We want a robot with a screen for a face that meets children at the door of a kindergarten in the morning. A child of three to six holds up a membership card (85.6 × 54 mm), looks at the screen and shows hands and mouth. The robot takes the pictures, reads the forehead temperature and sends the record over Wi-Fi. Libraries would use the same machine at the lending desk. Staff bring it out in the morning, leave it in one spot and put it away at night. It should be a friendly white and turquoise figure with two arms, ears and a bow on its head. We build about 1,500 a year and sell through dealers, who do the repairs on site with hand tools, so the power pack must come out without taking the figure apart. Price matters: this is a middle-range product.

Keep it under 1,350 mm tall and 25 kg, and inside a 600 mm square of floor however it is set. It works an 8-hour day with no lead trailing and recharges overnight. Foreheads are 890 to 1,100 mm up, about 400 mm from the face. Rooms differ in glare, so the screen must adjust and stay where it is put. The face gets sprayed and wiped with disinfectant every day.

Children will climb on it. With the body steadied, it has to take 250 N hanging on one hand, 100 N on the bow, 100 N on an ear and a 250 N knee on the front of the base. Standing free, it must meet the IEC 62368-1 stability figures: a 10 degree slope, and a push of 13 % of its weight. No finger traps at the neck, please, and treat the power pack as a fire risk.

**Design reasoning**

**What the morning asks for**

The robot travels a few metres twice a day and stands still for the rest. The hard cases are a push high up, a child hanging on a hand, and a screen that must stay where it is set. I plan on 22 kg, which weighs 216 N, so the 13 % push is 28 N.

**Pushed, not driven**

Drive wheels would need motors, drivers, obstacle sensing and a stop circuit, all to save staff a short walk. At a middle price that loses. Four bought 50 mm swivel casters carry the robot, and the rear pair has total-lock foot brakes. The arms are fixed, because nothing in the work needs them to move, and they serve as push handles.

**How wide the wheels must stand**

The bow's top is 1,200 mm up. To resist 13 % of the weight there, the wheel contacts must lie at least 0.13 × 1,200 = 156 mm from the middle. A caster can trail inward by 18 mm, so its stem must stand at least 174 mm out. I place the stems at 182 mm sideways and 195 mm fore and aft. The worst contact is then at 164 mm, which gives 164 / 1,200 = 13.7 %. A wider base would be steadier, but the base already stands 15 mm past the arms on each side, and more would catch feet. The base stays about 452 mm wide and 431 mm deep.

**A steel column inside soft shells**

Shells that carried the loads themselves would need thick walls and a strong seam. A single central post would push the battery off centre. Two 30 × 30 × 1.5 mm S235 tubes at 62 mm either side leave 94 mm between them, enough for a 78 mm pack low in the middle. With 100 N on the bow, 1,086 mm above the tubes' feet, the stress is 108,600 / (2 × 1,500 mm³) = 36 MPa.

The tubes are welded to feet, a top plate, three rails and a crossbar, and the feet bolt to a 4 mm chassis plate. The torso's shells hang on the rails. A moulded rib behind each torso seam lines up both rims.

**A child on one hand**

A moulded arm alone is a poor thing to hang from. A 12 mm square 6061-T6 bar therefore runs from hand to hand through eyes in two steel side plates. The load sits 47 mm outside the plate and the bar lies turned by 40 degrees, so the stress at its corner is 250 × 47 / 204 mm³ = 58 MPa. At the hand's outer face, 90 mm out, it is 110 MPa. Each shoulder has a keyed spigot screwed to the same plate.

The bow's load goes through a 3 mm aluminium bracket into a bridge between the head's steel cheeks. The bracket's foot is 54 mm wide less two 4.5 mm screw holes: 100 × 58 / 67.5 mm³ = 86 MPa. At a lobe's top, 103 mm up, it is 153 MPa, too near the alloy's least yield of 160 MPa: the bracket has to be 4 mm thick, which gives 86 MPa there.

**A head that stays where it is put**

The head tilts 0 to 20 degrees back. A motor would work for seconds a day, so I use friction. Each of two pivots has two fibre faces at a mean radius of 8 mm, pressed with 460 N by five disc springs. At a friction coefficient of 0.25 that gives 4 × 460 × 0.008 × 0.25 = 3.7 N m. I estimate the need, with the head's weight and a tap on the screen, at 2.1 N m. Five springs in series keep the force up as the fibre wears: about 2.9 N m should remain after 0.5 mm.

The outer fibre washers run against steel washers keyed to the yoke, so all four faces brake. A sleeve in an arc slot ends the travel both ways. The collar swells to a drum about the pivot, and a plate on the display carrier closes the head's slot in front of it. Together they fill the opening at every tilt, which keeps fingers out.

**Seeing every forehead**

Camera and thermometer sit under the screen, 883 mm up, and look 2 degrees upward with the head at rest. The thermometer's field is 55 degrees upright, so at 400 mm it reaches 883 + 400 × tan 29.5° = 1,109 mm and well below 890 mm. One setting serves every child. With the head 20 degrees back the thermometer stands 918 mm up, and its field begins at 918 − 400 × tan 5.5° = 879 mm. At 30 degrees it would begin at 966 mm and miss the smallest children, so the arc slots end the tilt at 20. The chest console holds the card reader, a proximity sensor and a second camera with a lamp board round its lens for hands and mouth.

One closed frame of foam tape seals the cover glass round every opening. The thermometer looks through a silicon window under that tape.

**Power, and a box round it**

Eight hours at 25 W take 200 Wh. A 12.8 V, 20 Ah lithium iron phosphate pack holds 256 Wh. A 4 A charger, kept outside the robot, fills it in about 5 hours switched off.

The chassis, two folded steel bulkheads, the pod cheeks and a flame-retardant rear hatch enclose the pack. The front bulkhead also backs the sloping panel against a knee.

**Making 1,500 a year**

- **Large plain shells** (torso halves, pods, front panel, rear hatch) are vacuum-formed ABS, 2.5 mm, with 3 degrees of draft. Front panel and hatch share one tool. Moulded blocks bonded inside take their screws where needed.
- **Parts with bosses, wells and ribs** (head housing, bezel, arms, ears, bow, collar, console and liner) are injection-moulded, since forming can't make those details.
- **Metal parts** are mostly laser-cut and folded, which needs no tooling of their own.
- **Bought parts** are the casters, battery, 13.3 inch display, touch glass, Android board, cameras, sensors and speakers.

**Leads that let the robot come apart**

Two looms climb from the base through grommets and clips. At the neck the leads pass between the pivots and close to the axis, so tilting hardly changes their length. Service loops let the switch panel come 160 mm out while still plugged in.

**Assembly and repair**

Column, casters and bulkheads go on the chassis first, then pods, front panel, battery drawer, switch panel and hatch. Electronics tray, neck, head, chest and arms follow. The torso back goes on last, after a test run.

To change the pack, a dealer removes six hatch screws and four switch-panel screws, unplugs the four leads that run to the switch panel, then takes out two drawer screws and pulls the drawer.

**Check against the brief**

- **Height:** met, 1,200 mm against 1,350 mm.
- **Floor space:** met, within 600 mm. The worst case is about 505 mm wide with the pedals outward, and 516 mm deep with the head back and the front wheels forward.
- **Mass:** met, at about 22 kg against 25 kg by the sum of the parts; to be weighed.
- **Working day and overnight charge:** met by calculation for a new pack, with a fifth of the charge left. The supply cuts out at a tenth, so a pack that has lost more than 13 % of its capacity misses the day; its life has to be worked out.
- **Forehead range:** met by calculation at every tilt at 400 mm, with only 9 mm to spare at the top when the head is upright and 11 mm at the bottom when it is fully back. A child 17 mm nearer uses up the 9 mm, so the slots must end a few degrees short of upright. Ending the tilt at 20 degrees leaves less travel against glare; whether it is enough is to be tested. Temperature accuracy is to be tested.
- **Screen holds its angle:** met by calculation; wear is to be tested.
- **Spray and wiping:** to be tested.
- **Hand and bow loads:** the column (36 of 235 MPa) and the hand bar (110 of 240 MPa) hold by calculation; the bow's bracket must be thickened, and the rest of the load path is to be tested.
- **Ear load:** to be tested.
- **Knee load:** the front bulkhead is estimated at 140 MPa and 3 mm of give; to be tested.
- **Slope:** with the centre of mass estimated at 410 mm up, it tips at nearly 22 degrees against 10. To be tested.
- **Push:** not shown yet: about 29.5 N against 28 N, but a centre of mass 8 mm off the middle uses that up. Its place has to be worked out, and the push tested.
- **Staying upright under a climbing child:** missed; a child who swings on a hand can overturn it.
- **Neck gaps and fire enclosure:** provided for; to be tested.
- **Pack change with hand tools:** met.
- **Card, pictures and Wi-Fi:** reading range, the chest camera's view and reception are to be tested.
- **Price:** not costed; quotes are needed before release.

The weak spots come from the small base. A sideways pull of 216 × 164 / 641 = 55 N on a hand can tip the robot, so a child who swings on one can overturn it. It should be parked with its back to a wall. Before release it needs a quick-release fastening from the steel column to that wall, which stops it tipping forward or sideways and leaves room for a hand behind the tilted head; the pull it must bear has to be worked out, and every site pays for a bracket. Only the rear casters lock, so a pull from the front or side may slew it first. The small wheels must be eased over sills of 3 mm or more. A push at the arms can tip it there, so it is sold with ramps for the sills on its way. The model doesn't have the wall fastening, the ramps, the 4 mm bow bracket or the shorter slots yet.

design.py (build123d, millimetres) builds the pieces and their assembly, and ends with product, the parts list, where each made piece names the folder of its shop programs. Its other words: bodies: what moves as one, the first standing still; joins: how the copies of a body hold; joints: a tree, each at 0 in the pose drawn; holds_by: the pair that keeps a setting, or hand, or load; stops: copies that meet at the end of a range; rolls: how it runs on the floor; cables: drawn only; order: each copy with the way it comes from, and how far; show: about six seconds of the product at work; along: threaded on before the wire is fixed; in_place: wound, tied or threaded where it sits; yearly: how many are made in a year; spec: the ratings, loads, sizes and flows of such a product. Part 1 of 4:

FILE: design.py
"""Morning-check and library robot: a child-height figure on four casters, with a tilting screen for a head."""
import functools
from math import acos, cos, degrees, radians, sin, tan

from build123d import *


# Walls, drafts and holes
WALL = 2.5
THIN_WALL = 2.2  # bow, collar and liner
FORM_DRAFT = 3  # sides of the vacuum-formed shells
TRIM_GAP = 0.4  # beside a trimmed rim
MOULD_DRAFT = 1.5
BOSS_DRAFT = 0.5
SHEET = 1.5  # folded parts, with an inside radius of one thickness
CLEAR = {2: 2.4, 2.9: 3.2, 3: 3.4, 3.5: 4, 4: 4.5, 5: 5.5, 6: 6.6}
PILOT = {2.2: 1.7, 2.9: 2.3, 3.5: 2.8}
CLINCH = {3: (4.2, 6.3, 1.5), 4: (5.4, 7.9, 2), 6: (8.7, 11, 4)}  # shank, body, height
SPACER = {2: (4, 4, 3.5), 4: (7, 6, 10)}  # hexagon, stud, tapped depth
INSERT_D, INSERT_L = 5, 8
BOSS_D = 6.4  # takes a 2.9 tapping screw
WELL_D, WELL_WALL = 6.4, 2  # tube that sinks its head
BLOCK_W, BLOCK_L, BLOCK_H, BLOCK_FOOT, BLOCK_BOSS_D, BLOCK_BOSS_L = 26, 20, 11, 3.2, 7.4, 14  # bonded into the formed shells
BLOCK_PEG, BLOCK_PEG_AT, BLOCK_PEG_HOLE = (4.2, 1.4), 19.5, 4.5  # clocks the block on the metal, which is its bonding jig

# Casters
CASTER_X, CASTER_Y, CASTER_H = 182, 195, 60
CASTER_HEADING = -5
TRAIL, WHEEL_D, WHEEL_W, HUB_D, AXLE_D = 18, 50, 20, 32, 6
CROWN_D, CROWN_Z, CROWN_T, FORK_W, FORK_T = 38, 51.5, 4, 22.4, 2
STEM_D, STEM_L, STEM_HEXAGON = 10, 15, (19, 3)  # M10 caster stem
STEM_SOCKET = (5, 6)  # in its tip: a hexagon key draws it tight from above
WELD_NUT, WELD_NUT_PILOT, WELD_NUT_HOLE = (17, 8), (12.4, 1.1), 12.5  # DIN 929 M10
PEDAL_AT, PEDAL_L, PEDAL_SWING = (30, 54), 40, 12  # foot brake
BRAKED = (3, 4)  # the rear pair; the front pair rolls free

# Chassis and battery bay
CHASSIS_T = 4
DECK_Z = CASTER_H + CHASSIS_T
CHASSIS_X, CHASSIS_Y, CHASSIS_NOTCH, CHASSIS_R = 198, 210, (112, 86), 12
CHASSIS_TAPER = (170, 150)  # each wing narrows to this x, from this y on
BAY_Y, BAY_TOP, BULKHEAD_W, BULKHEAD_FOOT, BULKHEAD_EDGE = 68, 335, 213, 86, 0.5  # chassis, bulkheads and cheeks are the pack's fire enclosure
BAY_DOOR, UPRIGHT_PLAY = (104, 294, 24), 1.5  # width, lintel and corner; it is open down to the chassis
EDGE_TRIM, EDGE_TRIM_Z = (1.5, 5), 122  # wall and lap of the door's trim, and where it begins
BULKHEAD_SCREW_X, BULKHEAD_SCREW_Y = (62, 95), 79
NOSE_Y, PANEL_PAD, PANEL_PAD_X, PANEL_PAD_V = 199, (20, 180, 1.5), 92, 15  # the front bulkhead follows the sloping panel and bears a knee
BATTERY, BATTERY_Y, BATTERY_FUSE, BATTERY_FUSE_AT = (78, 120, 170), -4, (14, 26, 8), (20, 38)
BATTERY_PAD, BATTERY_PAD_Y, BATTERY_BUFFER, STRAP_W, STRAP_T, STRAP_SLOT = (70, 20, 7.5), 40, (60, 30), 25, 1.5, (12, 28)  # the pads lift the pack so that its strap passes over the column's feet
BATTERY_TRAY_W, BATTERY_TRAY_H, BATTERY_TRAY_END, BATTERY_TRAY_TONGUE = 82, 40, (70, 25), (14, 77, 3)  # the tongue's height, tip and lead-in
DRAWER_W, DRAWER_GAP, DRAWER_LIP, DRAWER_GRIP, DRAWER_SCREW = 180, 5, 52, (90, 26), (64, 90)  # the tray is a drawer: its face, and the lip with the hand hole
BATTERY_Z = DECK_Z + SHEET + BATTERY_PAD[2]
STRAP_Z = BATTERY_Z - 1

# Pods, sloping panel and hatch
POD_X, POD_W, POD_LEAN, POD_EDGE = 108, 119, 4, 11
POD_Y, POD_KNEE_Z, POD_TOP, BASE_SLOPE = 216, 150, 375, 59
POD_RADII = (15, 70, 60)  # toe, knee, crown
POD_DISH, POD_DISH_DEPTH, POD_DISH_FLANK = [(186, 42, 22), (55, 260, 35)], 4, 60
CHEEK_GAP, CHEEK_FLANGE, CHEEK_FLANGE_W = 0.4, 28, (110, 124)
CHEEK_SCREW, CHEEK_TOP_SCREW, POD_BLOCK_Z, POD_BLOCK_Y = (93, 42), (98, 52), (205, 305), 85
NUT_HOLE_D, POD_LIFT, NOSE_NOTCH = 23, 14, (5, 24, 1)  # a pod is lowered over the casters' nuts, and its screw heads pass notches in the front bulkhead
PANEL_W, PANEL_Y, PANEL_FLOOR, PANEL_TOP = 214, 211, 110, 337
PANEL_CHIN_R, PANEL_KNEE_R, PANEL_TOP_R = 14, 50, 11
PANEL_RIM = BAY_Y + SHEET
PANEL_SCREW_X, PANEL_SCREW_Y = 78, (104, 83)  # through the lower and the upper return
PANEL_GAP = 3.5  # the rims clear the bends of drawer and bulkhead
SLOPE_Z, SWITCH_PLATE = 235, (140, -62, 92)  # width, lower and upper edge along the slope from that height
HATCH_SCREW_X, HATCH_SCREW_V, POWER_BOARD_V = 58, (-53, 83), -8
RUBBER_WASHER = (4.3, 9, 1)  # under screws that clamp a formed wall
SWITCH_TAB, SWITCH_TAB_Z, SWITCH_SCREW_X, SWITCH_SCREW_Z = 24, (184, 304), 83, (198, 290)
SWITCH_ROW, SWITCH_PITCH, HATCH_WINDOW = 55, 32, (104, 28, 6)
ROCKER_CUT, JACK_D, FUSE_D = (19.2, 12.9), 8, 12
EARTH_AT, LUG_RING, LUG_BARREL, LUG_L = (80, 150), (4.3, 8, 0.8), (4, 9), 16  # the earth screw in the rear bulkhead, on a land that is masked from the powder
SERVICE_LOOP = [(135, 170), (141, 148), (134, 128), (114, 121), (95, 131), (90, 155), (92, 195)]  # y and z: the slack that lets the switch panel come 160 out, plugged in

# Column
TUBE, TUBE_WALL, UPRIGHT_X = 30, 1.5, 62
PLATE_T, FOOT_X, FOOT_L, FOOT_BOLT_PITCH = 5, (42, 105), 110, (20, 84)
FOOT_Z = DECK_Z + PLATE_T
TOP_PLATE_Z, TOP_PLATE_W, TOP_PLATE_Y, TOP_PLATE_WINDOW = 819, 166, (-21, 88), (76, 26, 8)
NECK_Z = TOP_PLATE_Z + PLATE_T
RAIL_T, RAIL_W, RAIL_Z = 4, 16, (480, 620, 796)
RAIL_Y = TUBE / 2 + RAIL_T
CROSSBAR, CROSSBAR_Z, SIDE_PLATE_X, SIDE_PLATE_T = 25, 744, 118, 3
SIDE_PLATE = [(28, -28, 24), (26, 80, 60), (13, 247, 8)]  # half width, way from the shoulder toward the hand, radius
SPACER_X, TRAY_SCREW_X, LOOM_X, LOOM_Y = 92, 30, 50, 42
TRAY_W, TRAY_Z, SPEAKER_RING, SPEAKER_GAP = 160, (392, 462, 630), (53, 40, 6), 4  # the foam ring is squeezed by a third
SPEAKER_D, SPEAKER_HOLE, SPEAKER_PITCH, SPEAKER_T, SPEAKER_X, SPEAKER_Z = 50, 46, 60, 2, 40, 426
GROMMET_HOLE, NECK_GROMMET_HOLE, CLIP_Z, CLIP_EYE = 18, 22, (530, 610), 10
TRAY_BOARD_X, TRAY_BOARD_Z = -15, (578, 515)

# Torso
TORSO_Z, TORSO_TOP = 340, 844  # the head stays 12 clear of it at any tilt
SPLIT_Y = 26  # seam between front and back
SEAM_LAP, SEAM_DEPTH, SEAM_PLAY, SEAM_LEAD = 19, 20, 0.3, 1  # a T-section on each side backs both rims
SEAM_BOSS, SEAM_ENDS = (8, 12), (86, 342)  # the x at which it ends under the head, and the z of its foot
TORSO_SIDE = [(106, 300, 0), (106, 378, 40), (132, 455, 150), (149, 740, 300), (146, TORSO_TOP, 32)]  # half width, height, radius
BROW_Y, BROW_Z, BROW_R, CHEST_SLOPE, CHEST_L = -48, 812, 14, 45, 153
BELLY = [(-135, 430, 160), (-84, 290, 0)]
CHEST_R, FRONT_EDGE, BACK_EDGE = 70, 18, 22
SPACER_L = (60, 60, 120)
BACK_Y, HUMP_Y = RAIL_Y + SPACER_L[0] + WALL, RAIL_Y + SPACER_L[2] + WALL
BAFFLE_Y = BACK_Y - WALL - SPEAKER_GAP - SPEAKER_T - SHEET / 2
HUMP_Z, HUMP_R = (660, 745), 55
GRILLE_D, GRILLE_PITCH, GRILLE_RINGS = 3, 6, 3
BACK_VENT, BACK_VENT_Z, BACK_VENT_PITCH, BACK_VENTS = (100, 6), 793, 12, 4

# Chest console; v runs up the slope from the foot of the brow
CONSOLE = [(80, -113, 5), (113, 0, 20), (113, 30, 12)]
RECESS, RECESS_DEPTH = [(68, -100, 5), (94, -14, 5)], 1.5
CHEST_WINDOW = [(75, -107.5, 6), (103, -6, 6)]
CONSOLE_RIB, CONSOLE_RIBS = (1.5, 2.2), [(78.2, -92), (96.4, -26)]  # half length and place; they centre it in the window
LENS_V, RING_V, RING_D, RING_THREAD = -68, -27, 19, 14
LAMP_DOME_R, LAMP_WINGS, LAMP_WINGS_V, LAMP_EYE_D, LAMP_FLANGE = 21, (88, 26), -84, 16.3, (2.5, 1.2)
EYE_GLASS, LENS_SLEEVE = (19, 1), (13, 15, 9)  # the glass seals the eye; the sleeve is stretched over the lens and keeps the lamp's light from it
LAMP_BOARD, LAMP_BOARD_V, LAMP_BOARD_W, LAMP_SCREW_X, LAMP_HOLE_D = (116, 48), -72, -16.5, 53, 17
LINER, LINER_DEPTH, LINER_FLANGE = [(78, -110, 8), (106, -6, 8)], 25, 5
LINER_EDGE, LINER_BOSS_D, LINER_BOSS_H, LINER_WINDOW = 4, 5, 3, (28, 20, 2)  # four bosses stand the camera's board off; its holder passes the window
LINER_PAD, LINER_PAD_OUT = (6, 84, 2), 1.7  # foam of 3, squeezed by a third: it takes up the scatter of the formed wall
LINER_RIM = WALL + LINER_PAD[2]
LINER_SCREWS, LINER_JOINT, LINER_CABLE = [(80, -26), (40, -22)], -15, (0, RING_V, 16)
READER, READER_AT = (34, 24, 4), (58, -40)
CAMERA, CAMERA_PITCH, LENS_D, LENS_L = 32, 28, 14, 22  # 32 mm camera board with M2 holes and an M12 lens
LENS_HOLDER, LENS_HOLDER_EARS = (17, 17, 5), (25, 5, 4)  # M12 holder with its screws at 20

# Arms, about the shoulder's axis and the seam
SHOULDER_Y, SHOULDER_Z, ARM_X, ARM_HALF = 68, 777, 198, 13
HAND = (-166, -136)
SHOULDER_R, HAND_R, ELBOW_R, CROOK_R, BARREL_STEP = 47, 33, 360, 110, 3.5
SHOULDER_L, HAND_L, ARM_EDGE, ARM_INNER_EDGE = 49, 60, 9, 3
ARM_LIP = (1.2, 2)  # width and height
ARM_SCREWS = [(0, 27), (-36, -66), (-113, -122)]
SPIGOT, SPIGOT_PITCH, KEY = (44, 22), 22, (3, 14, 2.5)
SPIGOT_L = ARM_X - SIDE_PLATE_X - SIDE_PLATE_T
HAND_BAR, HAND_BAR_L, HAND_BAR_OFFSET = 12, 372, 19  # square, from hand to hand, against the wall that takes the screws
HAND_BAR_EYE, HAND_BAR_HOLE, SOCKET_PLAY = 12.6, 19, 0.2  # in the side plates, the torso and the arms
SOCKET_MOUTH, SOCKET_L = HAND_L + 3, 52
HAND_SCREW_X, HAND_SCREW_DIP = (165, 178), 40

# Neck
PIVOT_Y, PIVOT_Z, TILT_RANGE = 55, 888, (0, 20)
YOKE_W, YOKE_L, YOKE_T, YOKE_HOLE = 73, 48, 3, 28
YOKE_TOP, YOKE_R, YOKE_SCREW = 20, 6, (19, 15)
PIN_D, PIN_FLATS, PIN_L, PIN_THREAD, PIN_HEAD = 8, 6, 27, 14, (14, 3)  # the flats only hold the pin while its nut is set
PIN_CHAMFER, PIN_PLAY = 0.8, 0.2
FRICTION_D, FRICTION_T, DISC_SPRING = 22, 1.5, (20, 0.7, 1)  # outside, thickness, fitted height
DISCS, PRESSURE_WASHER = 5, (8.4, 24, 2)  # disc springs in series on an ISO 7093 washer
STOP_R, STOP_RISE, STOP_SLEEVE, STOP_SLOT = 18, 40, (5.3, 8), 8.4
KEYED_WASHER_D, KEYED_WASHER_T, KEYED_EYE_D, KEYED_SLIT = 37, 0.5, 12, (13, 2, 200)  # the slit's radius, width and angle
COLLAR, COLLAR_H, COLLAR_DRAFT, COLLAR_BLEND = (98, 56, 5), 59, 1, 8
DRUM_R, DRUM_GAP, DRUM_NOTCH_R = 42, 2, 11  # the collar swells to a drum about the pivot, which fills the head's opening at every tilt
COLLAR_BOSS_X, COLLAR_BOSS_H = 42, 11
HEAD_CHEEK_X = YOKE_W / 2 + FRICTION_T
HEAD_CHEEK_T, HEAD_CHEEK_V, HEAD_CHEEK_TAB, HEAD_CHEEK_TAB_Z = 2, 66, 24, (995, 1055)  # the driver for the face's screws passes under the tab
HEAD_CHEEK_KEEL, HEAD_CHEEK_R = [(58, 872, 13), (118, 932, 40)], 10  # the lower edge, which turns inside the drum
HEAD_CHEEK_WINDOW = [(12, 936), (92, 936), (200, 1006), (200, 1032), (28, 1018)]

# Head; u and v lie in the face
FACE_Y, FACE_Z, FACE_LEAN = -30, 980, 12
FACE_W, FACE_H, FACE_R, BEZEL_D, BEZEL_EDGE = 350, 250, 18, 14, 8
GLASS = (324, 222, 8)
GLASS_T, TAPE_T = 2, 0.5
SCREEN = (296, 167)  # round the active area of a 13.3 inch 16:9 panel
TAPE, TAPE_WINDOW = GLASS, (298, 169, 2)  # one closed frame out to the glass's edge, which rings each opening of the bezel
DISPLAY, DISPLAY_PAD = (306, 178, 6), (5, 168, 4)  # the pads press on the panel's frame, over the bezel's ledge
LEDGE_W = -(GLASS_T + TAPE_T + WALL)
CARRIER_W = LEDGE_W - DISPLAY[2] - DISPLAY_PAD[2]
CARRIER, CARRIER_FLANGE, VESA = (330, 226), 12, 100  # VESA 100 to the head cheeks
CARRIER_SCREW_U, CARRIER_SCREW_V, MAIN_BOARD_V = (80, 150), 101, 10
CHIN_FLANGE, CHIN_PLATE = (296, 24), (124, 60, 5)  # the carrier's lower flange; its middle closes the neck's slot up to the drum
ROOF_TAB, RIM_SCREW_U, RIM_SCREW_DEPTH = (30, 24), (135, 98), 14  # the housing's rim is screwed to that flange and to two tabs above
ANTENNA_NOTCH, LEAD_WINDOW, LEAD_WINDOW_V = (85, 44, 6), (50, 20, 6), 72  # in the carrier
BEZEL_RIB, BEZEL_RIB_AT, BEZEL_RIB_INSET, BEZEL_TONGUE = (7, 1.6), [(130, 85), (65, 30)], (4.5, 5), (3.2, 1.3, 3)
DISPLAY_STOP, DISPLAY_STOP_AT = (14, 1.5, 5), (115, 50)
# Camera and thermometer sit under the screen, 883 above the floor, and look 2 degrees up. At 400 from the face, the head's tilt
# runs their axis from 897 to 1080 high; foreheads of three to six years are at 890 to 1100, and all in view at one setting.
SENSOR_V, SENSOR_U, SENSOR_DIP, SENSOR_DEPTH = -98, 32, 10, 4.5
SENSOR_TAB, SENSOR_WINDOW, SENSOR_WINDOW_V = (92, 10), (100, 45, 1), -89.5  # the tab's width, and its edge above their axes
THERMOMETER_D, THERMOMETER_PITCH, MICROPHONE_D, MICROPHONE_CUP, SOUND_HOLE = 9, 14, 8, (11.2, 5, 7.6), 2
THERMOMETER_WINDOW, THERMOMETER_EYE, LENS_EYE = (18, 0.5), 12, LENS_D + 2  # the window lies flush in the bezel, and the tape seals over its rim
TOUCH_SLOT, TOUCH_SLOT_AT = (16, 3), (-32, 97)  # for the touch layer's tail
TAPE_SLOT, TAPE_HOLES = (18, 5, 2), [(0, LENS_EYE), (SENSOR_U, THERMOMETER_EYE), (-SENSOR_U, 2 * SOUND_HOLE)]
ANTENNA, ANTENNA_V = (45, 9, 1), 104
HEAD_EDGE, HEAD_UNDERCUT = 19, 24
HEAD_BACK_Y, HEAD_BACK_Z = 228, 1008  # the middle of its back
HEAD_RADII = (80, 44, 36)  # under the neck, lower back, upper back
HEAD_SCREW_X, HEAD_SCREW_Z, HEAD_SCREW_SINK, HEAD_SINK_D = 52, (1005, 1045), 3, 10
NECK_SLOT = (COLLAR[0] + 2 * DRUM_GAP + 1, PIVOT_Y + DRUM_R + DRUM_GAP / 2)  # width, and the y of its end
HEAD_VENT, HEAD_VENT_X, HEAD_VENT_PITCH, HEAD_VENTS, HEAD_RIB, HEAD_RIB_X = (3, 60), 108, 9, 7, (1.6, 90, 9), (20, 70)
EAR_Y, EAR_Z, EAR_R, EAR_H, EAR_TAPER, EAR_EDGE = 92, 993, 70, 40, 8, 20
EAR_SCREWS_EACH, EAR_SCREW_R, EAR_BOSS_D = 3, 40, 9
BOW_Y, BOW_STEM, BOW_STEM_EDGE, BOW_STEM_BLEND = 112, (68, 50, 22), 16, 6
LOBE_AT, LOBE = (53, 61), (42, 27, 22)  # radius, half thickness, edge radius
KNOT_AT, KNOT, KNOT_BLEND = (0, 58), (36, 32, 29), 10
BOW_SCREW, BOW_FOOT_SCREW, BOW_JOINT = (11, 15), (18, -4), 11
BOW_BRACKET, BOW_BRACKET_FOOT = [(27, -1, 0), (27, 49, 5), (63, 49, 8), (63, 73, 8)], 25  # a T that reaches into both lobes
BOW_PLATE, BOW_SHEET, BOW_PLATE_SCREW = (80, 65), 3, (30, 57)  # length and depth; it bridges the head's cheeks and takes the bow's load

# Circuit boards: width, height; holes stand BOARD_EDGE inside the corners
BOARD_T, BOARD_R, BOARD_HOLE, BOARD_EDGE, STANDOFF_L, SENSOR_SPACER_L = 1.6, 2, 3.2, 4.5, 8, 5
POWER_BOARD, IO_BOARD, AUDIO_BOARD, MAIN_BOARD = (100, 70), (80, 56), (60, 42), (72, 100)  # the main board is Pico-ITX
# Keyed sockets on the boards; no lead fits the socket of another job
SOCKET_H, LAMP_SOCKET = 7, (-27, 18.5)
POWER_SOCKETS = {"earth": (-35, -27), "battery": (-21, -27), "head": (2, -27), "torso": (28, -27), "fuse": (-36, 27), "charge": (22, 27), "switch": (35, 27)}
IO_SOCKETS = {"serial": (-24, 21), "reader": (-10, 21), "proximity": (4, 21), "lamp": (17, 21), "supply": (-20, -21), "audio": (0, -21)}
AUDIO_SOCKETS = {"supply": (-8, 15), "line": (10, 15), "right": (-12, -15), "left": (6, -15)}
MAIN_SOCKETS = {"supply": (-14, -42), "serial": (0, -42), "line": (14, -42), "thermometer": (-29, -24), "microphone": (29, -24), "chest camera": (29, -8),
                "face camera": (-29, -8), "display": (0, 42), "antenna": (-14, 42), "touch": (14, 42)}

UP, DOWN = (Align.CENTER, Align.CENTER, Align.MIN), (Align.CENTER, Align.CENTER, Align.MAX)
FLIP, TURN = Rot(180, 0, 0), Rot(0, 0, 180)
SIDES = (-1, 1)
X, Y, Z = Vector(1, 0, 0), Vector(0, 1, 0), Vector(0, 0, 1)


def slope(angle):
    return tan(radians(angle))


def polar(length, angle):
    return Vector(length * cos(radians(angle)), length * sin(radians(angle)))


def meet(p, angle_p, q, angle_q):
    """Where two lines cross, each given by a point and an angle."""
    p, a, b = Vector(p), polar(1, angle_p), polar(1, angle_q)
    return tuple(p + a * ((Vector(q) - p).cross(b).Z / a.cross(b).Z))[:2]


def seat(point, way, across=None):
    """A place whose z axis points this way; for a screw, out of the work."""
    return Plane(point, x_dir=across, z_dir=way).location


def both(half):
    return [*half, *[(-u, v, r) for u, v, r in reversed(half)]]


def outline(corners, inset=0):
    """The face inside corners (u, v, radius)."""
    with BuildSketch() as sketch:
        Polygon(*[c[:2] for c in corners], align=None)
        for u, v, radius in corners:
            if radius:
                fillet(sketch.vertices().sort_by_distance((u, v, 0))[0], radius)
    return shrunk(sketch.face(), inset)


def shrunk(face, by):
    face = Face(face.outer_wire().offset_2d(-by, kind=Kind.INTERSECTION)) if by else face
    return face if face.normal_at().Z > 0 else Face(Wire([e.reversed() for e in reversed(face.outer_wire().order_edges())]))


def oblong(width, height, radius=0, inset=0):
    return outline(both([(width / 2, -height / 2, radius), (width / 2, height / 2, radius)]), inset)


def drafted(face, height, angle, edge=0):
    """A face drawn up along z with draft, its top edge rounded."""
    with BuildPart() as body:
        extrude(face, height, taper=angle)
        if edge:
            fillet(body.faces().sort_by(Axis.Z)[-1].edges(), edge)
    return body.part


def post(d, height, angle=BOSS_DRAFT):
    """A round boss or core pin, d across at z = 0."""
    return Solid.make_cone(d / 2, d / 2 - height * slope(angle), height)


def pilot(screw, depth):
    """The cored hole for a tapping screw, from its mouth at z = 0."""
    return post(PILOT[screw], depth)


def folded(path, thick=SHEET):
    """The section of a sheet bent along this middle line."""
    points = [Vector(p) for p in path]
    ways = [(b - a).normalized() for a, b in zip(points, points[1:])]
    faces = {1: [], -1: []}
    for point, before, after in zip(points, [ways[0], *ways], [*ways, ways[-1]]):
        turn = before.cross(after).Z
        mitre = Z.cross(before + after) / (1 + before.dot(after))
        for side, corners in faces.items():
            radius = 0 if abs(turn) < 1e-6 else thick if turn * side > 0 else 2 * thick
            corners.append((*tuple(point + mitre * side * thick / 2)[:2], radius))
    return outline(faces[-1] + faces[1][::-1])


def corners_of(size):
    return [Pos(s * (size[0] / 2 - BOARD_EDGE), t * (size[1] / 2 - BOARD_EDGE)) for s in SIDES for t in SIDES]


def block_place(on_rim, inward, pull, depth):
    """A fixing block on a formed wall, depth inside the shell's rim."""
    return seat(Vector(on_rim) + inward * (WALL + depth * slope(FORM_DRAFT)) + pull * depth, pull, inward.cross(pull))


def block_screw(block, through):
    return block * Pos(0, BLOCK_H, -through) * FLIP


def block_peg(block):
    return block * Pos(0, BLOCK_PEG_AT) * FLIP


def behind(screw, grip):
    """The clinch nut for a screw that passes through grip."""
    return screw * Pos(0, 0, -grip) * FLIP


def panel_return(side, y, inset=0):
    """The point (y, z) of the sloping panel's lower (side -1) or upper (1) return, inset from its outside."""
    rim = PANEL_TOP if side > 0 else PANEL_FLOOR
    return y, rim + side * ((y + PANEL_RIM) * slope(FORM_DRAFT) - inset / cos(radians(FORM_DRAFT)))


def rim_flange(side, depth):
    """The point (v, w) on the middle line of the carrier's flange that lies on the housing's floor (side -1) or under its roof (1), depth from the bend."""
    angle = FACE_LEAN - side * MOULD_DRAFT
    inside = Vector(side * FACE_H / 2, -BEZEL_D) - polar(side * (WALL + SHEET / 2), angle)
    return tuple(Vector(meet(inside, angle - 90, (0, CARRIER_W - SHEET / 2), 0)) + polar(depth, angle - 90))[:2]


def torso_wall(z):
    """The torso's rim at this height, and the way in from it."""
    (x0, z0, _), (x1, z1, _) = next(pair for pair in zip(TORSO_SIDE, TORSO_SIDE[1:]) if pair[0][1] <= z < pair[1][1])
    return x0 + (x1 - x0) * (z - z0) / (z1 - z0), Vector(z0 - z1, 0, x1 - x0).normalized()


# Places in the base. The rear bulkhead, battery tray, hatch and switch panel are drawn facing forward and turned round.
CASTERS = [Pos(s * CASTER_X, t * CASTER_Y) * Rot(0, 0, CASTER_HEADING) for t in SIDES for s in SIDES]
AXLE = seat((TRAIL, 0, WHEEL_D / 2), Y, X)
PEDAL = Pos(PEDAL_AT[0], 0, PEDAL_AT[1])
CASTER_NUTS = [Pos(s * CASTER_X, t * CASTER_Y, DECK_Z) for t in SIDES for s in SIDES]
ENDS = (Pos(), TURN)
FOOT_BOLTS = [Pos(UPRIGHT_X + s * FOOT_BOLT_PITCH[0] / 2, t * FOOT_BOLT_PITCH[1] / 2, FOOT_Z) for s in SIDES for t in SIDES]
BATTERY_TRAY_SCREWS = [seat((s * DRAWER_SCREW[0], -PANEL_RIM - SHEET, DRAWER_SCREW[1]), -Y) for s in SIDES]
BATTERY_BUFFER_T = PANEL_RIM - BATTERY_Y - BATTERY[1] / 2
BULKHEAD_SCREWS = [Pos(s * x, -BULKHEAD_SCREW_Y, DECK_Z + SHEET) for s in SIDES for x in BULKHEAD_SCREW_X]
FRONT_BULKHEAD_SCREWS = [behind(screw, SHEET + CHASSIS_T) for screw in BULKHEAD_SCREWS]
CHEEK_FOOT_SCREWS = [Pos(CHEEK_SCREW[0], t * CHEEK_SCREW[1], CASTER_H) * FLIP for t in SIDES]
CHEEK_FOOT_NUTS = [behind(screw, CHASSIS_T + PLATE_T + SHEET) for screw in CHEEK_FOOT_SCREWS]
CHEEK_TOP_SCREWS = [Pos(CHEEK_TOP_SCREW[0], t * CHEEK_TOP_SCREW[1], BAY_TOP + SHEET) for t in SIDES]
BAY_GROMMET = Pos(-LOOM_X, -LOOM_Y, BAY_TOP)
POD = seat((POD_X, 0, 0), X, Y)
POD_RIM = both([(POD_Y - 2, DECK_Z, POD_RADII[0]), (POD_Y, POD_KNEE_Z, POD_RADII[1]), (POD_Y - (POD_TOP - POD_KNEE_Z) / slope(BASE_SLOPE), POD_TOP, POD_RADII[2])])
POD_SIDE = Plane((0, DECK_Z, POD_W), x_dir=X, z_dir=(0, sin(radians(POD_LEAN)), cos(radians(POD_LEAN))))
POD_BLOCKS = [
    *[block_place((t * (POD_Y - (z - POD_KNEE_Z) / slope(BASE_SLOPE)), z), Vector(-t * sin(radians(BASE_SLOPE)), -cos(radians(BASE_SLOPE))), Z, SHEET) for t in SIDES for z in POD_BLOCK_Z],
    *[block_place((t * POD_BLOCK_Y, DECK_Z), Y, Z, SHEET) for t in SIDES],
]
POD_NUT_HOLES = [seat((t * CASTER_Y, DECK_Z, CASTER_X - POD_X), -Y) for t in SIDES]
PANEL_SCREWS = [seat((s * PANEL_SCREW_X, *panel_return(t, -y)), (0, -slope(FORM_DRAFT), t), X) for t, y in zip(SIDES, PANEL_SCREW_Y) for s in SIDES]
HATCH_FLOOR_SCREWS = PANEL_SCREWS[:2]
SLOPE = seat((0, (SLOPE_Z - POD_KNEE_Z) / slope(BASE_SLOPE) - PANEL_Y, SLOPE_Z), (0, -sin(radians(BASE_SLOPE)), cos(radians(BASE_SLOPE))), X)
SWITCH_FACE = SLOPE * Pos(0, 0, -WALL)
ROCKER, JACK, FUSE = [SWITCH_FACE * Pos(k * SWITCH_PITCH, SWITCH_ROW) for k in (-1, 0, 1)]
HATCH_SCREWS = [SLOPE * Pos(s * HATCH_SCREW_X, v) for s in SIDES for v in HATCH_SCREW_V]
SWITCH_PANEL_SCREWS = [seat((s * SWITCH_SCREW_X, -PANEL_RIM - SHEET, z), -Y) for s in SIDES for z in SWITCH_SCREW_Z]
EARTH = seat((EARTH_AT[0], -PANEL_RIM, EARTH_AT[1]), -Y, -X)
POWER_BOARD_FOOT = SWITCH_FACE * Pos(0, POWER_BOARD_V) * Rot(0, 180, 0)

# Places in the torso
TORSO_BLOCKS = [
    [block_place((s * torso_wall(z)[0], SPLIT_Y, z), Vector(s * torso_wall(z)[1].X, 0, torso_wall(z)[1].Z), -Y, SPLIT_Y - TUBE / 2) for s in SIDES] for z in RAIL_Z
]
TORSO_SCREWS = [block_screw(block, RAIL_T + SEAM_BOSS[1]) for row in TORSO_BLOCKS for block in row]
SEAM_RIBS = [seat((0, RAIL_Y + SEAM_BOSS[1] / 2, 0), -s * Y, s * X) for s in SIDES]
SEAM_BOSSES = [Pos(screw.position.X, screw.position.Z) for screw in TORSO_SCREWS[1::2]]
SPACERS = [[seat((s * SPACER_X, RAIL_Y, z), Y) for s in SIDES] for z in RAIL_Z]
BACK_SCREWS = [place * Pos(0, 0, length + WALL) for row, length in zip(SPACERS, SPACER_L) for place in row]
TRAY_SCREWS = [seat((s * TRAY_SCREW_X, RAIL_Y + SHEET, z), Y) for z in RAIL_Z[:2] for s in SIDES]
IO_BOARD_FOOT, AUDIO_BOARD_FOOT = [seat((TRAY_BOARD_X, RAIL_Y, z), Y, -X) for z in TRAY_BOARD_Z]
TRAY_GROMMETS = [Pos(x, LOOM_Y, TRAY_Z[1] + SHEET / 2) for x in (LOOM_X, 0)]
SPEAKERS = [seat((s * SPEAKER_X, BAFFLE_Y + SHEET / 2, SPEAKER_Z), Y, X) for s in SIDES]
SPEAKER_SCREWS = [place * Pos(s * SPEAKER_PITCH / 2, 0, SPEAKER_T) for place in SPEAKERS for s in SIDES]
GRILLE = [Pos(), *[Pos(polar(ring * GRILLE_PITCH, 60 * k / ring)) for ring in range(1, GRILLE_RINGS + 1) for k in range(6 * ring)]]
BACK_VENT_ROWS = [BACK_VENT_Z + (k - (BACK_VENTS - 1) / 2) * BACK_VENT_PITCH for k in range(BACK_VENTS)]
SHOULDER_NOTCH = (SPIGOT[1] + 4, SHOULDER_Y + SPIGOT[0] / 2 + 2)  # height, and the y of its end
NECK_NOTCH = (COLLAR[0] + 3, PIVOT_Y + COLLAR[1] / 2 + 1.5)
CLIPS = [seat((LOOM_X, y, z), Y, X) for y, z in (*[(RAIL_Y + SHEET, z) for z in CLIP_Z], (TUBE / 2 + CROSSBAR, CROSSBAR_Z))]
CHEST = seat((0, BROW_Y, BROW_Z), (0, -sin(radians(CHEST_SLOPE)), cos(radians(CHEST_SLOPE))), X)
CONSOLE_BACK = -RECESS_DEPTH - WALL
LAMP_BOARD_AT = Pos(0, LAMP_BOARD_V, LAMP_BOARD_W - BOARD_T)
LAMP_SCREWS = [LAMP_BOARD_AT * Pos(s * LAMP_SCREW_X, 0) * FLIP for s in SIDES]
LINER_SEATS = [Pos(s * u, v, LINER_JOINT - THIN_WALL) * FLIP for s in SIDES for u, v in LINER_SCREWS]
LINER_SIDE = Vector(LINER[1][:2]) - Vector(LINER[0][:2])
LINER_PADS = [
    seat((s * (LINER[0][0] + LINER_SIDE.X / 2), LINER[0][1] + LINER_SIDE.Y / 2, -LINER_RIM), Z, (s * LINER_SIDE.Y, -LINER_SIDE.X, 0)) * Pos(LINER_PAD_OUT, 0) for s in SIDES
]
CHEST_CAMERA = Pos(0, LENS_V, -LINER_DEPTH - LINER_BOSS_H)
EYE = Pos(0, LENS_V, -RECESS_DEPTH - EYE_GLASS[1])
CAMERA_HOLES = [Pos(s * CAMERA_PITCH / 2, t * CAMERA_PITCH / 2, -BOARD_T) * FLIP for t in SIDES for s in SIDES]

# Places on the arms; the left arm is the mirror image of the right
ARMS = {s: seat((s * ARM_X, SHOULDER_Y, SHOULDER_Z), X, Y) for s in SIDES}
HAND_TIP = polar(1, 180 + HAND_SCREW_DIP)
HAND_WALL = torso_wall(SHOULDER_Z + HAND[1])[1]
HAND_END = Plane((*HAND, -HAND_L), z_dir=(-slope(FORM_DRAFT), HAND_WALL.Z / HAND_WALL.X, 1))  # follows the torso, and leaves no slot for a finger
GRIP = seat(Vector(HAND) + HAND_TIP * HAND_BAR_OFFSET, Z, HAND_TIP)
HAND_BAR_AT = Pos(-ARM_X, 0, 0) * ARMS[1] * GRIP
HAND_BAR_HOLES = [seat((HAND_BAR / 2, 0, s * x), X) for s in SIDES for x in HAND_SCREW_X]
HAND_BAR_EXITS = [HAND_BAR_AT * seat((0, 0, s * (ARM_X - HAND_L)), s * Z) for s in SIDES]
ARM_WELL_DEPTHS = [SHOULDER_L - WALL, ARM_HALF - WALL, ARM_HALF - WALL]
HAND_HOLE_DEPTH = HAND_R - BARREL_STEP - HAND_BAR_OFFSET
ARM_INSERTS = {s: [seat((t * SPIGOT_PITCH / 2, 0, -s * SPIGOT_L), -s * Z) for t in SIDES] for s in SIDES}
ARM_SEATS = {s: [seat((u, v, -s * WALL), -s * Z) for u, v in ARM_SCREWS] for s in SIDES}
HAND_SEATS = {
    s: [seat(Vector(HAND) + HAND_TIP * (HAND_R - BARREL_STEP - (ARM_X - ARM_HALF - x - 3) * slope(MOULD_DRAFT)) + Z * s * (x - ARM_X), HAND_TIP) for x in HAND_SCREW_X] for s in SIDES
}

# Places in neck and head
NECK = Pos(0, PIVOT_Y, NECK_Z)
YOKE_SCREWS = [Pos(s * YOKE_SCREW[0], t * YOKE_SCREW[1], YOKE_T) for s in SIDES for t in SIDES]
COLLAR_SCREWS = [Pos(s * COLLAR_BOSS_X, 0, -PLATE_T) * FLIP for s in SIDES]
PIVOTS = [seat((s * (YOKE_W / 2 - YOKE_T), PIVOT_Y, PIVOT_Z), s * X, Z) for s in SIDES]  # the flats stand upright, so that the head bears on the round
STOP = polar(STOP_R, STOP_RISE)
STOPS = [seat((s * YOKE_W / 2, PIVOT_Y + STOP.X, PIVOT_Z + STOP.Y), s * X) for s in SIDES]
STOP_SLEEVE_L = 2 * FRICTION_T + HEAD_CHEEK_T
KEYED_WASHERS = [seat((s * (YOKE_W / 2 + STOP_SLEEVE_L), PIVOT_Y, PIVOT_Z), s * X, (0, STOP.X, STOP.Y)) for s in SIDES]
DISC_STACKS = [place * Pos(0, 0, KEYED_WASHER_T + PRESSURE_WASHER[2]) for place in KEYED_WASHERS]
FACE = seat((0, FACE_Y, FACE_Z), (0, -cos(radians(FACE_LEAN)), sin(radians(FACE_LEAN))), X)
CARRIER_BACK = CARRIER_W - SHEET
CARRIER_SCREWS = [Pos(s * u, t * CARRIER_SCREW_V, CARRIER_BACK) * FLIP for u in CARRIER_SCREW_U for s in SIDES for t in SIDES]
VESA_SCREWS = [Pos(s * VESA / 2, t * VESA / 2, CARRIER_BACK - HEAD_CHEEK_T) * FLIP for s in SIDES for t in SIDES]
MAIN_BOARD_FOOT = Pos(0, MAIN_BOARD_V, CARRIER_W) * Rot(0, 180, 0)
FACE_CAMERA, THERMOMETER = [Pos(u, SENSOR_V, -SENSOR_DEPTH) * Rot(SENSOR_DIP, 0, 0) * Pos(0, 0, -LENS_L) for u in (0, SENSOR_U)]
WINDOW_SEAT = Pos(SENSOR_U, SENSOR_V, -GLASS_T - TAPE_T - THERMOMETER_WINDOW[1])
THERMOMETER_HOLES = [Pos(s * THERMOMETER_PITCH / 2, CAMERA_PITCH / 2, -BOARD_T) * FLIP for s in SIDES]
SENSOR_SCREWS = [*[FACE_CAMERA * hole for hole in CAMERA_HOLES[2:]], *[THERMOMETER * hole for hole in THERMOMETER_HOLES]]
SENSOR_SPACERS = [screw * Pos(0, 0, -BOARD_T - SENSOR_SPACER_L) for screw in SENSOR_SCREWS]
MICROPHONE = Pos(-SENSOR_U, SENSOR_V, LEDGE_W) * FLIP
RIM_LOW, RIM_HIGH = [(FACE * Pos(0, t * FACE_H / 2, -BEZEL_D)).position for t in SIDES]
RIM_SCREWS = [
    seat((s * u, *rim_flange(t, RIM_SCREW_DEPTH)), (0, t, t * slope(FACE_LEAN - t * MOULD_DRAFT)), X) * Pos(0, 0, SHEET / 2 + WALL) for t, u in zip(SIDES, RIM_SCREW_U) for s in SIDES
]
HEAD_TAB_Y = HEAD_BACK_Y - HEAD_SCREW_SINK - WALL
HEAD_SCREWS = [seat((s * HEAD_SCREW_X, HEAD_BACK_Y - HEAD_SCREW_SINK, z), Y) for s in SIDES for z in HEAD_SCREW_Z]
EARS = [seat((s * (FACE_W / 2 - (EAR_Y - RIM_HIGH.Y) * slope(MOULD_DRAFT)), EAR_Y, EAR_Z), (s, slope(MOULD_DRAFT), 0), Z) for s in SIDES]
EAR_INSERTS = [Pos(polar(EAR_SCREW_R, 360 * k / EAR_SCREWS_EACH)) * FLIP for k in range(EAR_SCREWS_EACH)]
EAR_SCREWS = [ear * insert * Pos(0, 0, WALL) for ear in EARS for insert in EAR_INSERTS]
BOW = seat((0, BOW_Y, RIM_HIGH.Z - (BOW_Y - RIM_HIGH.Y) * slope(MOULD_DRAFT)), (0, -1, slope(MOULD_DRAFT)), X)
BOW_BOSSES = [Pos(s * u, v, BOW_JOINT) for s in SIDES for u, v in (BOW_SCREW, LOBE_AT)]
BOW_SEATS = [boss * Pos(0, 0, -THIN_WALL - BOW_SHEET) * FLIP for boss in BOW_BOSSES]
BOW_FOOT_SCREWS = [seat((s * BOW_FOOT_SCREW[0], BOW_SHEET, BOW_FOOT_SCREW[1]), Y, X) for s in SIDES]
BOW_PLATE_X = HEAD_CHEEK_X + HEAD_CHEEK_T + BOW_SHEET
BOW_PLATE_SCREWS = [seat((s * BOW_PLATE_X, -WALL - BOW_PLATE_SCREW[1], BOW_FOOT_SCREW[1] + t * BOW_PLATE_SCREW[0]), s * X) for s in SIDES for t in SIDES]
BOW_REAR = Rot(0, 180, 0)
BOW_HEIGHTS = (BOW_STEM[2], LOBE[1]) * 2
BOW_WELLS = [BOW_REAR.inverse() * place for place in BOW_SEATS]


# The outer forms. Each is drawn again, inset by a wall, for the room inside it.
@functools.cache
def pod_skin(inset=0):
    side = POD_SIDE.offset(-inset)
    dish = outline(both(POD_DISH), -inset * slope(45 - POD_DISH_FLANK / 2))
    with BuildPart() as skin:
        extrude(outline(POD_RIM, inset), POD_W + 10, taper=FORM_DRAFT)
        split(bisect_by=side, keep=Keep.BOTTOM)
        fillet(skin.faces().sort_by(Axis.Z)[-1].edges(), POD_EDGE - inset)
        add(side * drafted(dish, POD_DISH_DEPTH, POD_DISH_FLANK).mirror(Plane.XY), mode=Mode.SUBTRACT)
    return skin.part


def panel_profile(inset=0, past=0):
    """Seen from the right; it runs on past the rim by past."""
    floor, top, knee = (-PANEL_RIM, PANEL_FLOOR), (-PANEL_RIM, PANEL_TOP), (-PANEL_Y, POD_KNEE_Z)
    end = (past + inset - PANEL_RIM, 0)
    return outline([
        (*meet(floor, -FORM_DRAFT, end, 90), 0),
        (*meet(top, FORM_DRAFT, end, 90), 0),
        (*meet(top, FORM_DRAFT, knee, BASE_SLOPE), PANEL_TOP_R),
        (*knee, PANEL_KNEE_R),
        (*meet(floor, -FORM_DRAFT, knee, 90), PANEL_CHIN_R),
    ], inset)


@functools.cache
def torso_skin(way, inset=0):
    """The front (way -1) or the back (way 1), from the seam outward; it runs on below the torso's open foot."""
    chest = Vector(BROW_Y, BROW_Z) - polar(CHEST_L, CHEST_SLOPE)
    above, below, past = TORSO_TOP + 50, BELLY[-1][1], SPLIT_Y - way * 40
    front = [(past, above, 0), (BROW_Y, above, 0), (BROW_Y, BROW_Z, BROW_R), (chest.X, chest.Y, CHEST_R), *BELLY, (past, below, 0)]
    back = [(past, below, 0), (BACK_Y, below, 0), (BACK_Y, HUMP_Z[0], HUMP_R), (HUMP_Y, HUMP_Z[1], HUMP_R), (HUMP_Y, above, 0), (past, above, 0)]
    profile, edge = (front, FRONT_EDGE) if way < 0 else (back, BACK_EDGE)
    with BuildPart() as skin:
        add(seat((0, SPLIT_Y, 0), way * Y, -way * X) * drafted(outline(both(TORSO_SIDE), inset), 200, FORM_DRAFT))
        extrude(Plane.YZ * outline(profile, inset), 200, both=True, mode=Mode.INTERSECT)
        crown = [e for f in skin.faces() if f.normal_at().Y * way > 0.2 for e in f.edges()]
        fillet([e for e in crown if crown.count(e) == 1 and e.bounding_box().max.Z > TORSO_Z], edge - inset)
    return skin.part


def brow_profile(inset=0):
    """The chest as the console lies on it: up the slope, up the brow and over the top."""
    rise = TORSO_TOP - (SPLIT_Y - BROW_Y) * slope(FORM_DRAFT) - BROW_Z
    top = polar(rise, 90 - CHEST_SLOPE)
    far = top + polar(100, FORM_DRAFT - CHEST_SLOPE)
    return outline([(-170, -80, 0), (far.X, -80, 0), (far.X, far.Y, 0), (top.X, top.Y, FRONT_EDGE), (0, 0, BROW_R), (-170, 0, 0)], inset)


def lamp_outline(inset=0):
    with BuildSketch() as shape:
        with Locations((0, LENS_V)):
            Circle(LAMP_DOME_R - inset)
        with Locations((0, LAMP_WINGS_V)):
            Ellipse(LAMP_WINGS[0] / 2 - inset, LAMP_WINGS[1] / 2 - inset)
    return shape.face()


def arm_outline(inset=0):
    """Shoulder and hand, joined by the elbow's arc behind and the crook's in front."""
    hand = Vector(HAND)
    reach = hand.length

    def centre(from_shoulder, from_hand):
        return hand.normalized().rotate(Axis.Z, -degrees(acos((reach**2 + from_shoulder**2 - from_hand**2) / (2 * reach * from_shoulder)))) * from_shoulder

    elbow, crook = centre(ELBOW_R - SHOULDER_R, ELBOW_R - HAND_R), centre(CROOK_R + SHOULDER_R, CROOK_R + HAND_R)
    points = [
        -elbow.normalized() * (SHOULDER_R - inset),
        crook.normalized() * (SHOULDER_R - inset),
        hand + (crook - hand).normalized() * (HAND_R - inset),
        hand - (elbow - hand).normalized() * (HAND_R - inset),
    ]
    with BuildSketch() as shape:
        with BuildLine():
            way = Z.cross(points[0])
            for start, end in zip(points, points[1:] + points[:1]):
                way = TangentArc(start, end, tangent=way) % 1
        make_face()
    return shrunk(shape.face(), 0)


def barrel(centre, radius, end, inset):
    """From the inner face of the arm's link to the plane of its end."""
    with BuildPart() as drum:
        add(Pos(*centre, inset - ARM_HALF) * FLIP * post(2 * (radius - BARREL_STEP - inset), HAND_L, MOULD_DRAFT))
        split(bisect_by=end.offset(inset))
        fillet(drum.faces().sort_by(Axis.Z)[0].edges(), ARM_INNER_EDGE - inset)
    return drum.part


@functools.cache
def arm_skin(inset=0):
    """The inner half of the right arm: link, shoulder barrel with its spigot, and hand barrel."""
    with BuildPart() as skin:
        add(drafted(arm_outline(inset), ARM_HALF - inset, MOULD_DRAFT, ARM_INNER_EDGE - inset).mirror(Plane.XY))
        add(barrel((0, 0), SHOULDER_R, Plane.XY.offset(-SHOULDER_L), inset))
        add(barrel(HAND, HAND_R, HAND_END, inset))
        spigot = drafted(oblong(*SPIGOT, SPIGOT[1] / 2 - 1, inset), SPIGOT_L - SHOULDER_L, MOULD_DRAFT)
        add(Pos(0, 0, inset - SHOULDER_L) * FLIP * spigot)
    return skin.part


@functools.cache
def head_skin(inset=0):
    low, high, front, back = (RIM_LOW.Y, RIM_LOW.Z), (RIM_HIGH.Y, RIM_HIGH.Z), (RIM_LOW.Y - 30, 0), (HEAD_BACK_Y, 0)
    knee = meet(low, MOULD_DRAFT, (PIVOT_Y, 0), 90)
    profile = [
        (*meet(low, MOULD_DRAFT, front, 90), 0),
        (*knee, HEAD_RADII[0]),
        (*meet(knee, HEAD_UNDERCUT, back, 90), HEAD_RADII[1]),
        (*meet(high, -MOULD_DRAFT, back, 90), HEAD_RADII[2]),
        (*meet(high, -MOULD_DRAFT, front, 90), 0),
    ]
    with BuildPart() as skin:
        extrude(Plane.YZ * outline(profile, inset), FACE_W, both=True)
        for ear in EARS:
            split(bisect_by=Plane(ear).offset(-inset), keep=Keep.BOTTOM)
        flanks = skin.faces().sort_by(Axis.X)
        fillet([e for f in (flanks[0], flanks[-1]) for e in f.edges() if e.center().Y > RIM_LOW.Y - 20], HEAD_EDGE - inset)
        split(bisect_by=Plane(FACE).offset(-BEZEL_D), keep=Keep.BOTTOM)
    return skin.part


def bezel_skin(inset=0):
    return Pos(0, 0, -BEZEL_D) * drafted(oblong(FACE_W, FACE_H, FACE_R, inset), BEZEL_D - inset, MOULD_DRAFT, BEZEL_EDGE - inset)


def rebate(grown=0):
    """The sunk bed of the glass."""
    return FLIP * drafted(oblong(*GLASS, -0.5 - grown), GLASS_T + TAPE_T + grown, MOULD_DRAFT)


def recess(grown=0):
    """The sunk field of the console."""
    return Pos(0, 0, WALL) * drafted(outline(both(RECESS), -grown), WALL + RECESS_DEPTH + grown, FORM_DRAFT).mirror(Plane.XY)


def cushion(radius, height, edge, inset=0, taper=FORM_DRAFT):
    return drafted(Face(Wire.make_circle(radius - inset)), height - inset, taper, edge - inset)


@functools.cache
def bow_skin(inset=0):
    """One half of the bow: two lobes, the knot and the stem, which is open below."""
    width, height, thick = BOW_STEM
    stem = outline(both([(width / 2 - inset, 0, 0), (width / 2 - inset - (thick - inset) * slope(FORM_DRAFT), thick - inset, BOW_STEM_EDGE - inset)]))
    with BuildPart() as skin:
        with Locations(KNOT_AT):
            add(cushion(*KNOT, inset))
        with Locations(*[(s * LOBE_AT[0], LOBE_AT[1]) for s in SIDES]):
            add(cushion(*LOBE, inset))
        fillet([e for e in skin.edges(Select.NEW) if e.center().Z > 0.1], KNOT_BLEND + inset)
        extrude(Plane.XZ.offset(1) * stem, -height)
        fillet([e for e in skin.edges(Select.NEW) if e.center().Z > 0.1], BOW_STEM_BLEND + inset)
    return skin.part


def liner_skin(inset=0):
    return Pos(0, 0, -LINER_RIM) * drafted(outline(both(LINER), inset), LINER_DEPTH - LINER_RIM - inset, MOULD_DRAFT, LINER_EDGE - inset).mirror(Plane.XY)

def collar_skin(inset=0):
    """The stem, which swells to a drum about the pivot; it is open above."""
    width, depth, corner = COLLAR
    foot = depth / 2 - inset
    with BuildPart() as skin:
        with BuildSketch(Plane.YZ) as profile:
            add(outline(both([(foot, inset, 0), (foot + COLLAR_H * slope(COLLAR_DRAFT), COLLAR_H, 0)])))
            with Locations((0, PIVOT_Z - NECK_Z)):
                Circle(DRUM_R - inset)
            split(bisect_by=Plane.XZ.offset(-COLLAR_H))
            fillet(profile.vertices().group_by(Axis.Y)[1], COLLAR_BLEND + inset)
        extrude(amount=width, both=True)
        for s in SIDES:
            split(bisect_by=Plane((s * width / 2, 0, 0), z_dir=(-s, 0, slope(COLLAR_DRAFT))).offset(inset))
        flanks = skin.faces().sort_by(Axis.X)
        fillet([e for f in (flanks[0], flanks[-1]) for e in f.edges() if abs(e.center().Y) > 1], corner - inset)
    return skin.part


def well(depth, grown=0):
    """The bore that sinks a screw's head by depth, from the head's seat outward; grown, the tube round it."""
    return Pos(0, 0, -grown) * post(WELL_D + 2 * grown, depth + grown, -1)


def socket(grown=0):
    """The square pocket in the hand barrel that takes the bar; grown, the wall round it."""
    mouth = HAND_BAR + SOCKET_PLAY + 2 * SOCKET_L * slope(BOSS_DRAFT) + 2 * grown
    return GRIP * Pos(0, 0, -SOCKET_MOUTH) * drafted(oblong(mouth, mouth), SOCKET_L, BOSS_DRAFT)


# Base
def make_chassis():
    (notch_x, notch_y), (taper_x, taper_y) = CHASSIS_NOTCH, CHASSIS_TAPER
    half = [(x, -y, CHASSIS_R) for x, y in ((notch_x, notch_y), (notch_x, taper_y), (taper_x, CHASSIS_Y), (CHASSIS_X, CHASSIS_Y))]
    with BuildPart() as chassis:
        with BuildSketch(Plane.XY.offset(CASTER_H)):
            add(outline(both(half + [(u, -v, r) for u, v, r in reversed(half)])))
        extrude(amount=CHASSIS_T)
        with Locations(*CASTER_NUTS):
            Hole(WELD_NUT_HOLE / 2)
        with Locations(*[end * bolt for end in ENDS for bolt in FOOT_BOLTS]):
            Hole(CLINCH[6][0] / 2)
        with Locations(*FRONT_BULKHEAD_SCREWS, *[end * screw for end in ENDS for screw in CHEEK_FOOT_SCREWS]):
            Hole(CLEAR[4] / 2)
        with Locations(*[TURN * screw for screw in BULKHEAD_SCREWS]):
            Hole(4 / 2)
    return chassis.part


def make_battery_tray():
    """A drawer that slides on the chassis between the column's feet. Two tongues enter the front bulkhead; the lip is its handle and takes the hatch's lower screws."""
    side, floor, top = (BATTERY_TRAY_W - SHEET) / 2, DECK_Z + SHEET / 2, DECK_Z + BATTERY_TRAY_H
    face, end = -PANEL_RIM - SHEET / 2, (BATTERY[1] + SHEET) / 2 - BATTERY_Y
    near, far = face + 3 * SHEET, end - 3 * SHEET
    (end_w, end_h), (tongue, tip, lead) = BATTERY_TRAY_END, BATTERY_TRAY_TONGUE
    low, high = DRAWER_SCREW[1] - tongue / 2, DRAWER_SCREW[1] + tongue / 2
    flank = [(near, DECK_Z, 0), (far, DECK_Z, 0), (far, low, 1), (PANEL_RIM + 1, low, 0), (tip, low + lead, 1), (tip, high - lead, 1), (PANEL_RIM + 1, high, 0), (far, high, 1), (far, top, 3), (near, top, 3)]
    lip = [panel_return(-1, y, WALL + SHEET / 2) for y in (face, face - DRAWER_LIP)]
    with BuildPart() as tray:
        extrude(Plane.XZ * folded([(-side, top), (-side, floor), (side, floor), (side, top)]), tip, both=True)
        extrude(Plane.YZ * outline(flank), BATTERY_TRAY_W, both=True, mode=Mode.INTERSECT)
        extrude(Plane.YZ * folded([(face, top), (face, floor), (end, floor), (end, DECK_Z + end_h)]), end_w / 2, both=True)
        extrude(Plane.YZ * folded([(face, DECK_Z + DRAWER_GAP), *lip]), DRAWER_W / 2, both=True)
        with BuildSketch(Plane((0, *panel_return(-1, face - DRAWER_LIP / 2, WALL)), x_dir=X, z_dir=(0, slope(FORM_DRAFT), 1))):
            SlotOverall(*DRAWER_GRIP)
        extrude(amount=SHEET, mode=Mode.SUBTRACT)
        with Locations(*[(s * side, -BATTERY_Y, STRAP_Z) for s in SIDES]):
            Box(*STRAP_SLOT, STRAP_Z - DECK_Z, align=DOWN, mode=Mode.SUBTRACT)
        with Locations(*BATTERY_TRAY_SCREWS):
            Hole(CLEAR[5] / 2, 2 * SHEET)
        with Locations(*HATCH_FLOOR_SCREWS):
            Hole(CLINCH[4][0] / 2, 2 * WALL)
    return tray.part


def bay_wall(*path):
    """A bulkhead folded from its foot along this path to its half of the bay's roof, which closes round the uprights."""
    foot, notch = DECK_Z + SHEET / 2, TUBE + 2 * UPRIGHT_PLAY
    section = folded([(-BULKHEAD_FOOT, foot), (-BAY_Y - SHEET / 2, foot), *path, (-BULKHEAD_EDGE, BAY_TOP - SHEET / 2)])
    with BuildPart() as wall:
        extrude(Plane.YZ * section, BULKHEAD_W / 2, both=True)
        with BuildSketch(Plane.XY.offset(BAY_TOP)):
            with GridLocations(2 * UPRIGHT_X, 0, 2, 1):
                RectangleRounded(notch, notch, 2 * TUBE_WALL)
        extrude(amount=-SHEET, mode=Mode.SUBTRACT)
        with Locations(CHEEK_TOP_SCREWS[0], TURN * CHEEK_TOP_SCREWS[1]):
            Hole(CLINCH[4][0] / 2, 3 * SHEET)
    return wall.part


def make_front_bulkhead():
    web, top, inset = -BAY_Y - SHEET / 2, BAY_TOP - SHEET / 2, WALL + SHEET / 2
    backing, brow = tuple((SLOPE * Pos(0, 0, -inset - PANEL_PAD[2])).position)[1:], panel_return(1, web, inset)
    path = [panel_return(-1, web, inset), panel_return(-1, -NOSE_Y, inset), meet(backing, BASE_SLOPE, (-NOSE_Y, 0), 90), meet(backing, BASE_SLOPE, brow, FORM_DRAFT), meet(brow, FORM_DRAFT, (0, top), 0)]
    pod_screws = [(SLOPE.inverse() * POD * block_screw(block, SHEET)).position.Y for block in POD_BLOCKS[:2]]
    with BuildPart() as bulkhead:
        add(bay_wall(*path))
        with BuildSketch(Plane.XZ.offset(BAY_Y)):
            with Locations(*[(s * (BATTERY_TRAY_W - SHEET) / 2, DRAWER_SCREW[1]) for s in SIDES]):
                RectangleRounded(3 * SHEET, BATTERY_TRAY_TONGUE[0] + 1, 0.5)
        extrude(amount=SHEET, mode=Mode.SUBTRACT)
        with BuildSketch(Plane(SLOPE).offset(-inset - PANEL_PAD[2])):
            with Locations(*[(s * BULKHEAD_W / 2, v + POD_LIFT / 2) for s in SIDES for v in pod_screws]):
                RectangleRounded(*NOSE_NOTCH)
        extrude(amount=SHEET, both=True, mode=Mode.SUBTRACT)
        with Locations(*BULKHEAD_SCREWS, *PANEL_SCREWS):
            Hole(CLINCH[4][0] / 2, 2 * WALL)
    return bulkhead.part


def bay_door(inset=0):
    width, lintel, corner = BAY_DOOR
    return outline(both([(width / 2, 0, 0), (width / 2, lintel, corner)]), inset)


def make_bulkhead():
    with BuildPart() as bulkhead:
        add(bay_wall((-BAY_Y - SHEET / 2, BAY_TOP - SHEET / 2)))
        extrude(Plane.XZ * bay_door(), BULKHEAD_FOOT, mode=Mode.SUBTRACT)
        with Locations(*BULKHEAD_SCREWS):
            Hole(CLEAR[4] / 2, 2 * SHEET)
        with Locations(*SWITCH_PANEL_SCREWS, *BATTERY_TRAY_SCREWS, EARTH):
            Hole(CLINCH[4][0] / 2, 3 * SHEET)
        with Locations(BAY_GROMMET):
            Hole(GROMMET_HOLE / 2, 2 * SHEET)
    return bulkhead.part


def make_pod_cheek():
    flanges = list(zip((FOOT_Z + SHEET / 2, BAY_TOP + SHEET / 2), (1, -1), CHEEK_FLANGE_W))
    with BuildPart() as cheek:
        with BuildSketch():
            add(outline(POD_RIM, WALL + CHEEK_GAP))
            for v, way, width in flanges:
                with Locations((0, v + way * (3 * SHEET - 40))):
                    RectangleRounded(width + 8, 80, 1, mode=Mode.SUBTRACT)  # bend reliefs
        extrude(amount=SHEET)
        for v, way, width in flanges:
            extrude(Plane.YZ * folded([(v, -CHEEK_FLANGE), (v, SHEET / 2), (v + way * 10, SHEET / 2)]), width / 2, both=True)
        with Locations(*[block_screw(block, SHEET) for block in POD_BLOCKS]):
            Hole(CLEAR[3.5] / 2, 2 * SHEET)
        with Locations(*[block_peg(block) for block in POD_BLOCKS]):
            Hole(BLOCK_PEG_HOLE / 2, 2 * SHEET)
        with Locations(*[POD.inverse() * place for place in CHEEK_FOOT_NUTS]):
            Hole(CLINCH[4][0] / 2, 2 * SHEET)
        with Locations(*[POD.inverse() * screw for screw in CHEEK_TOP_SCREWS]):
            Hole(CLEAR[5] / 2, 2 * SHEET)
    return cheek.part


def make_pod():
    with BuildPart() as pod:
        add(pod_skin())
        add(pod_skin(WALL), mode=Mode.SUBTRACT)
        with Locations(*POD_NUT_HOLES):
            Hole(NUT_HOLE_D / 2, POD_RADII[0])
    return pod.part


def sloping_panel():
    with BuildPart() as panel:
        extrude(Plane.YZ * panel_profile(past=-PANEL_GAP), PANEL_W / 2, both=True)
        extrude(Plane.YZ * panel_profile(WALL, past=5), PANEL_W, both=True, mode=Mode.SUBTRACT)
    return panel.part


def make_front_panel():
    with BuildPart() as panel:
        add(sloping_panel())
        with Locations(*PANEL_SCREWS):
            Hole(CLEAR[5] / 2, 2 * WALL)
    return panel.part


def hatch_window():
    """As the cutter sees it, square to the rim."""
    return Pos(0, JACK.position.Z) * oblong(*HATCH_WINDOW)


def make_rear_hatch():
    with BuildPart() as hatch:
        add(sloping_panel())
        extrude(Plane.XZ.offset(PANEL_RIM) * hatch_window(), PANEL_Y, mode=Mode.SUBTRACT)
        with Locations(*HATCH_SCREWS):
            Hole(CLEAR[4] / 2, 2 * WALL)
        with Locations(*HATCH_FLOOR_SCREWS):
            Hole(CLEAR[5] / 2, 2 * WALL)
    return hatch.part
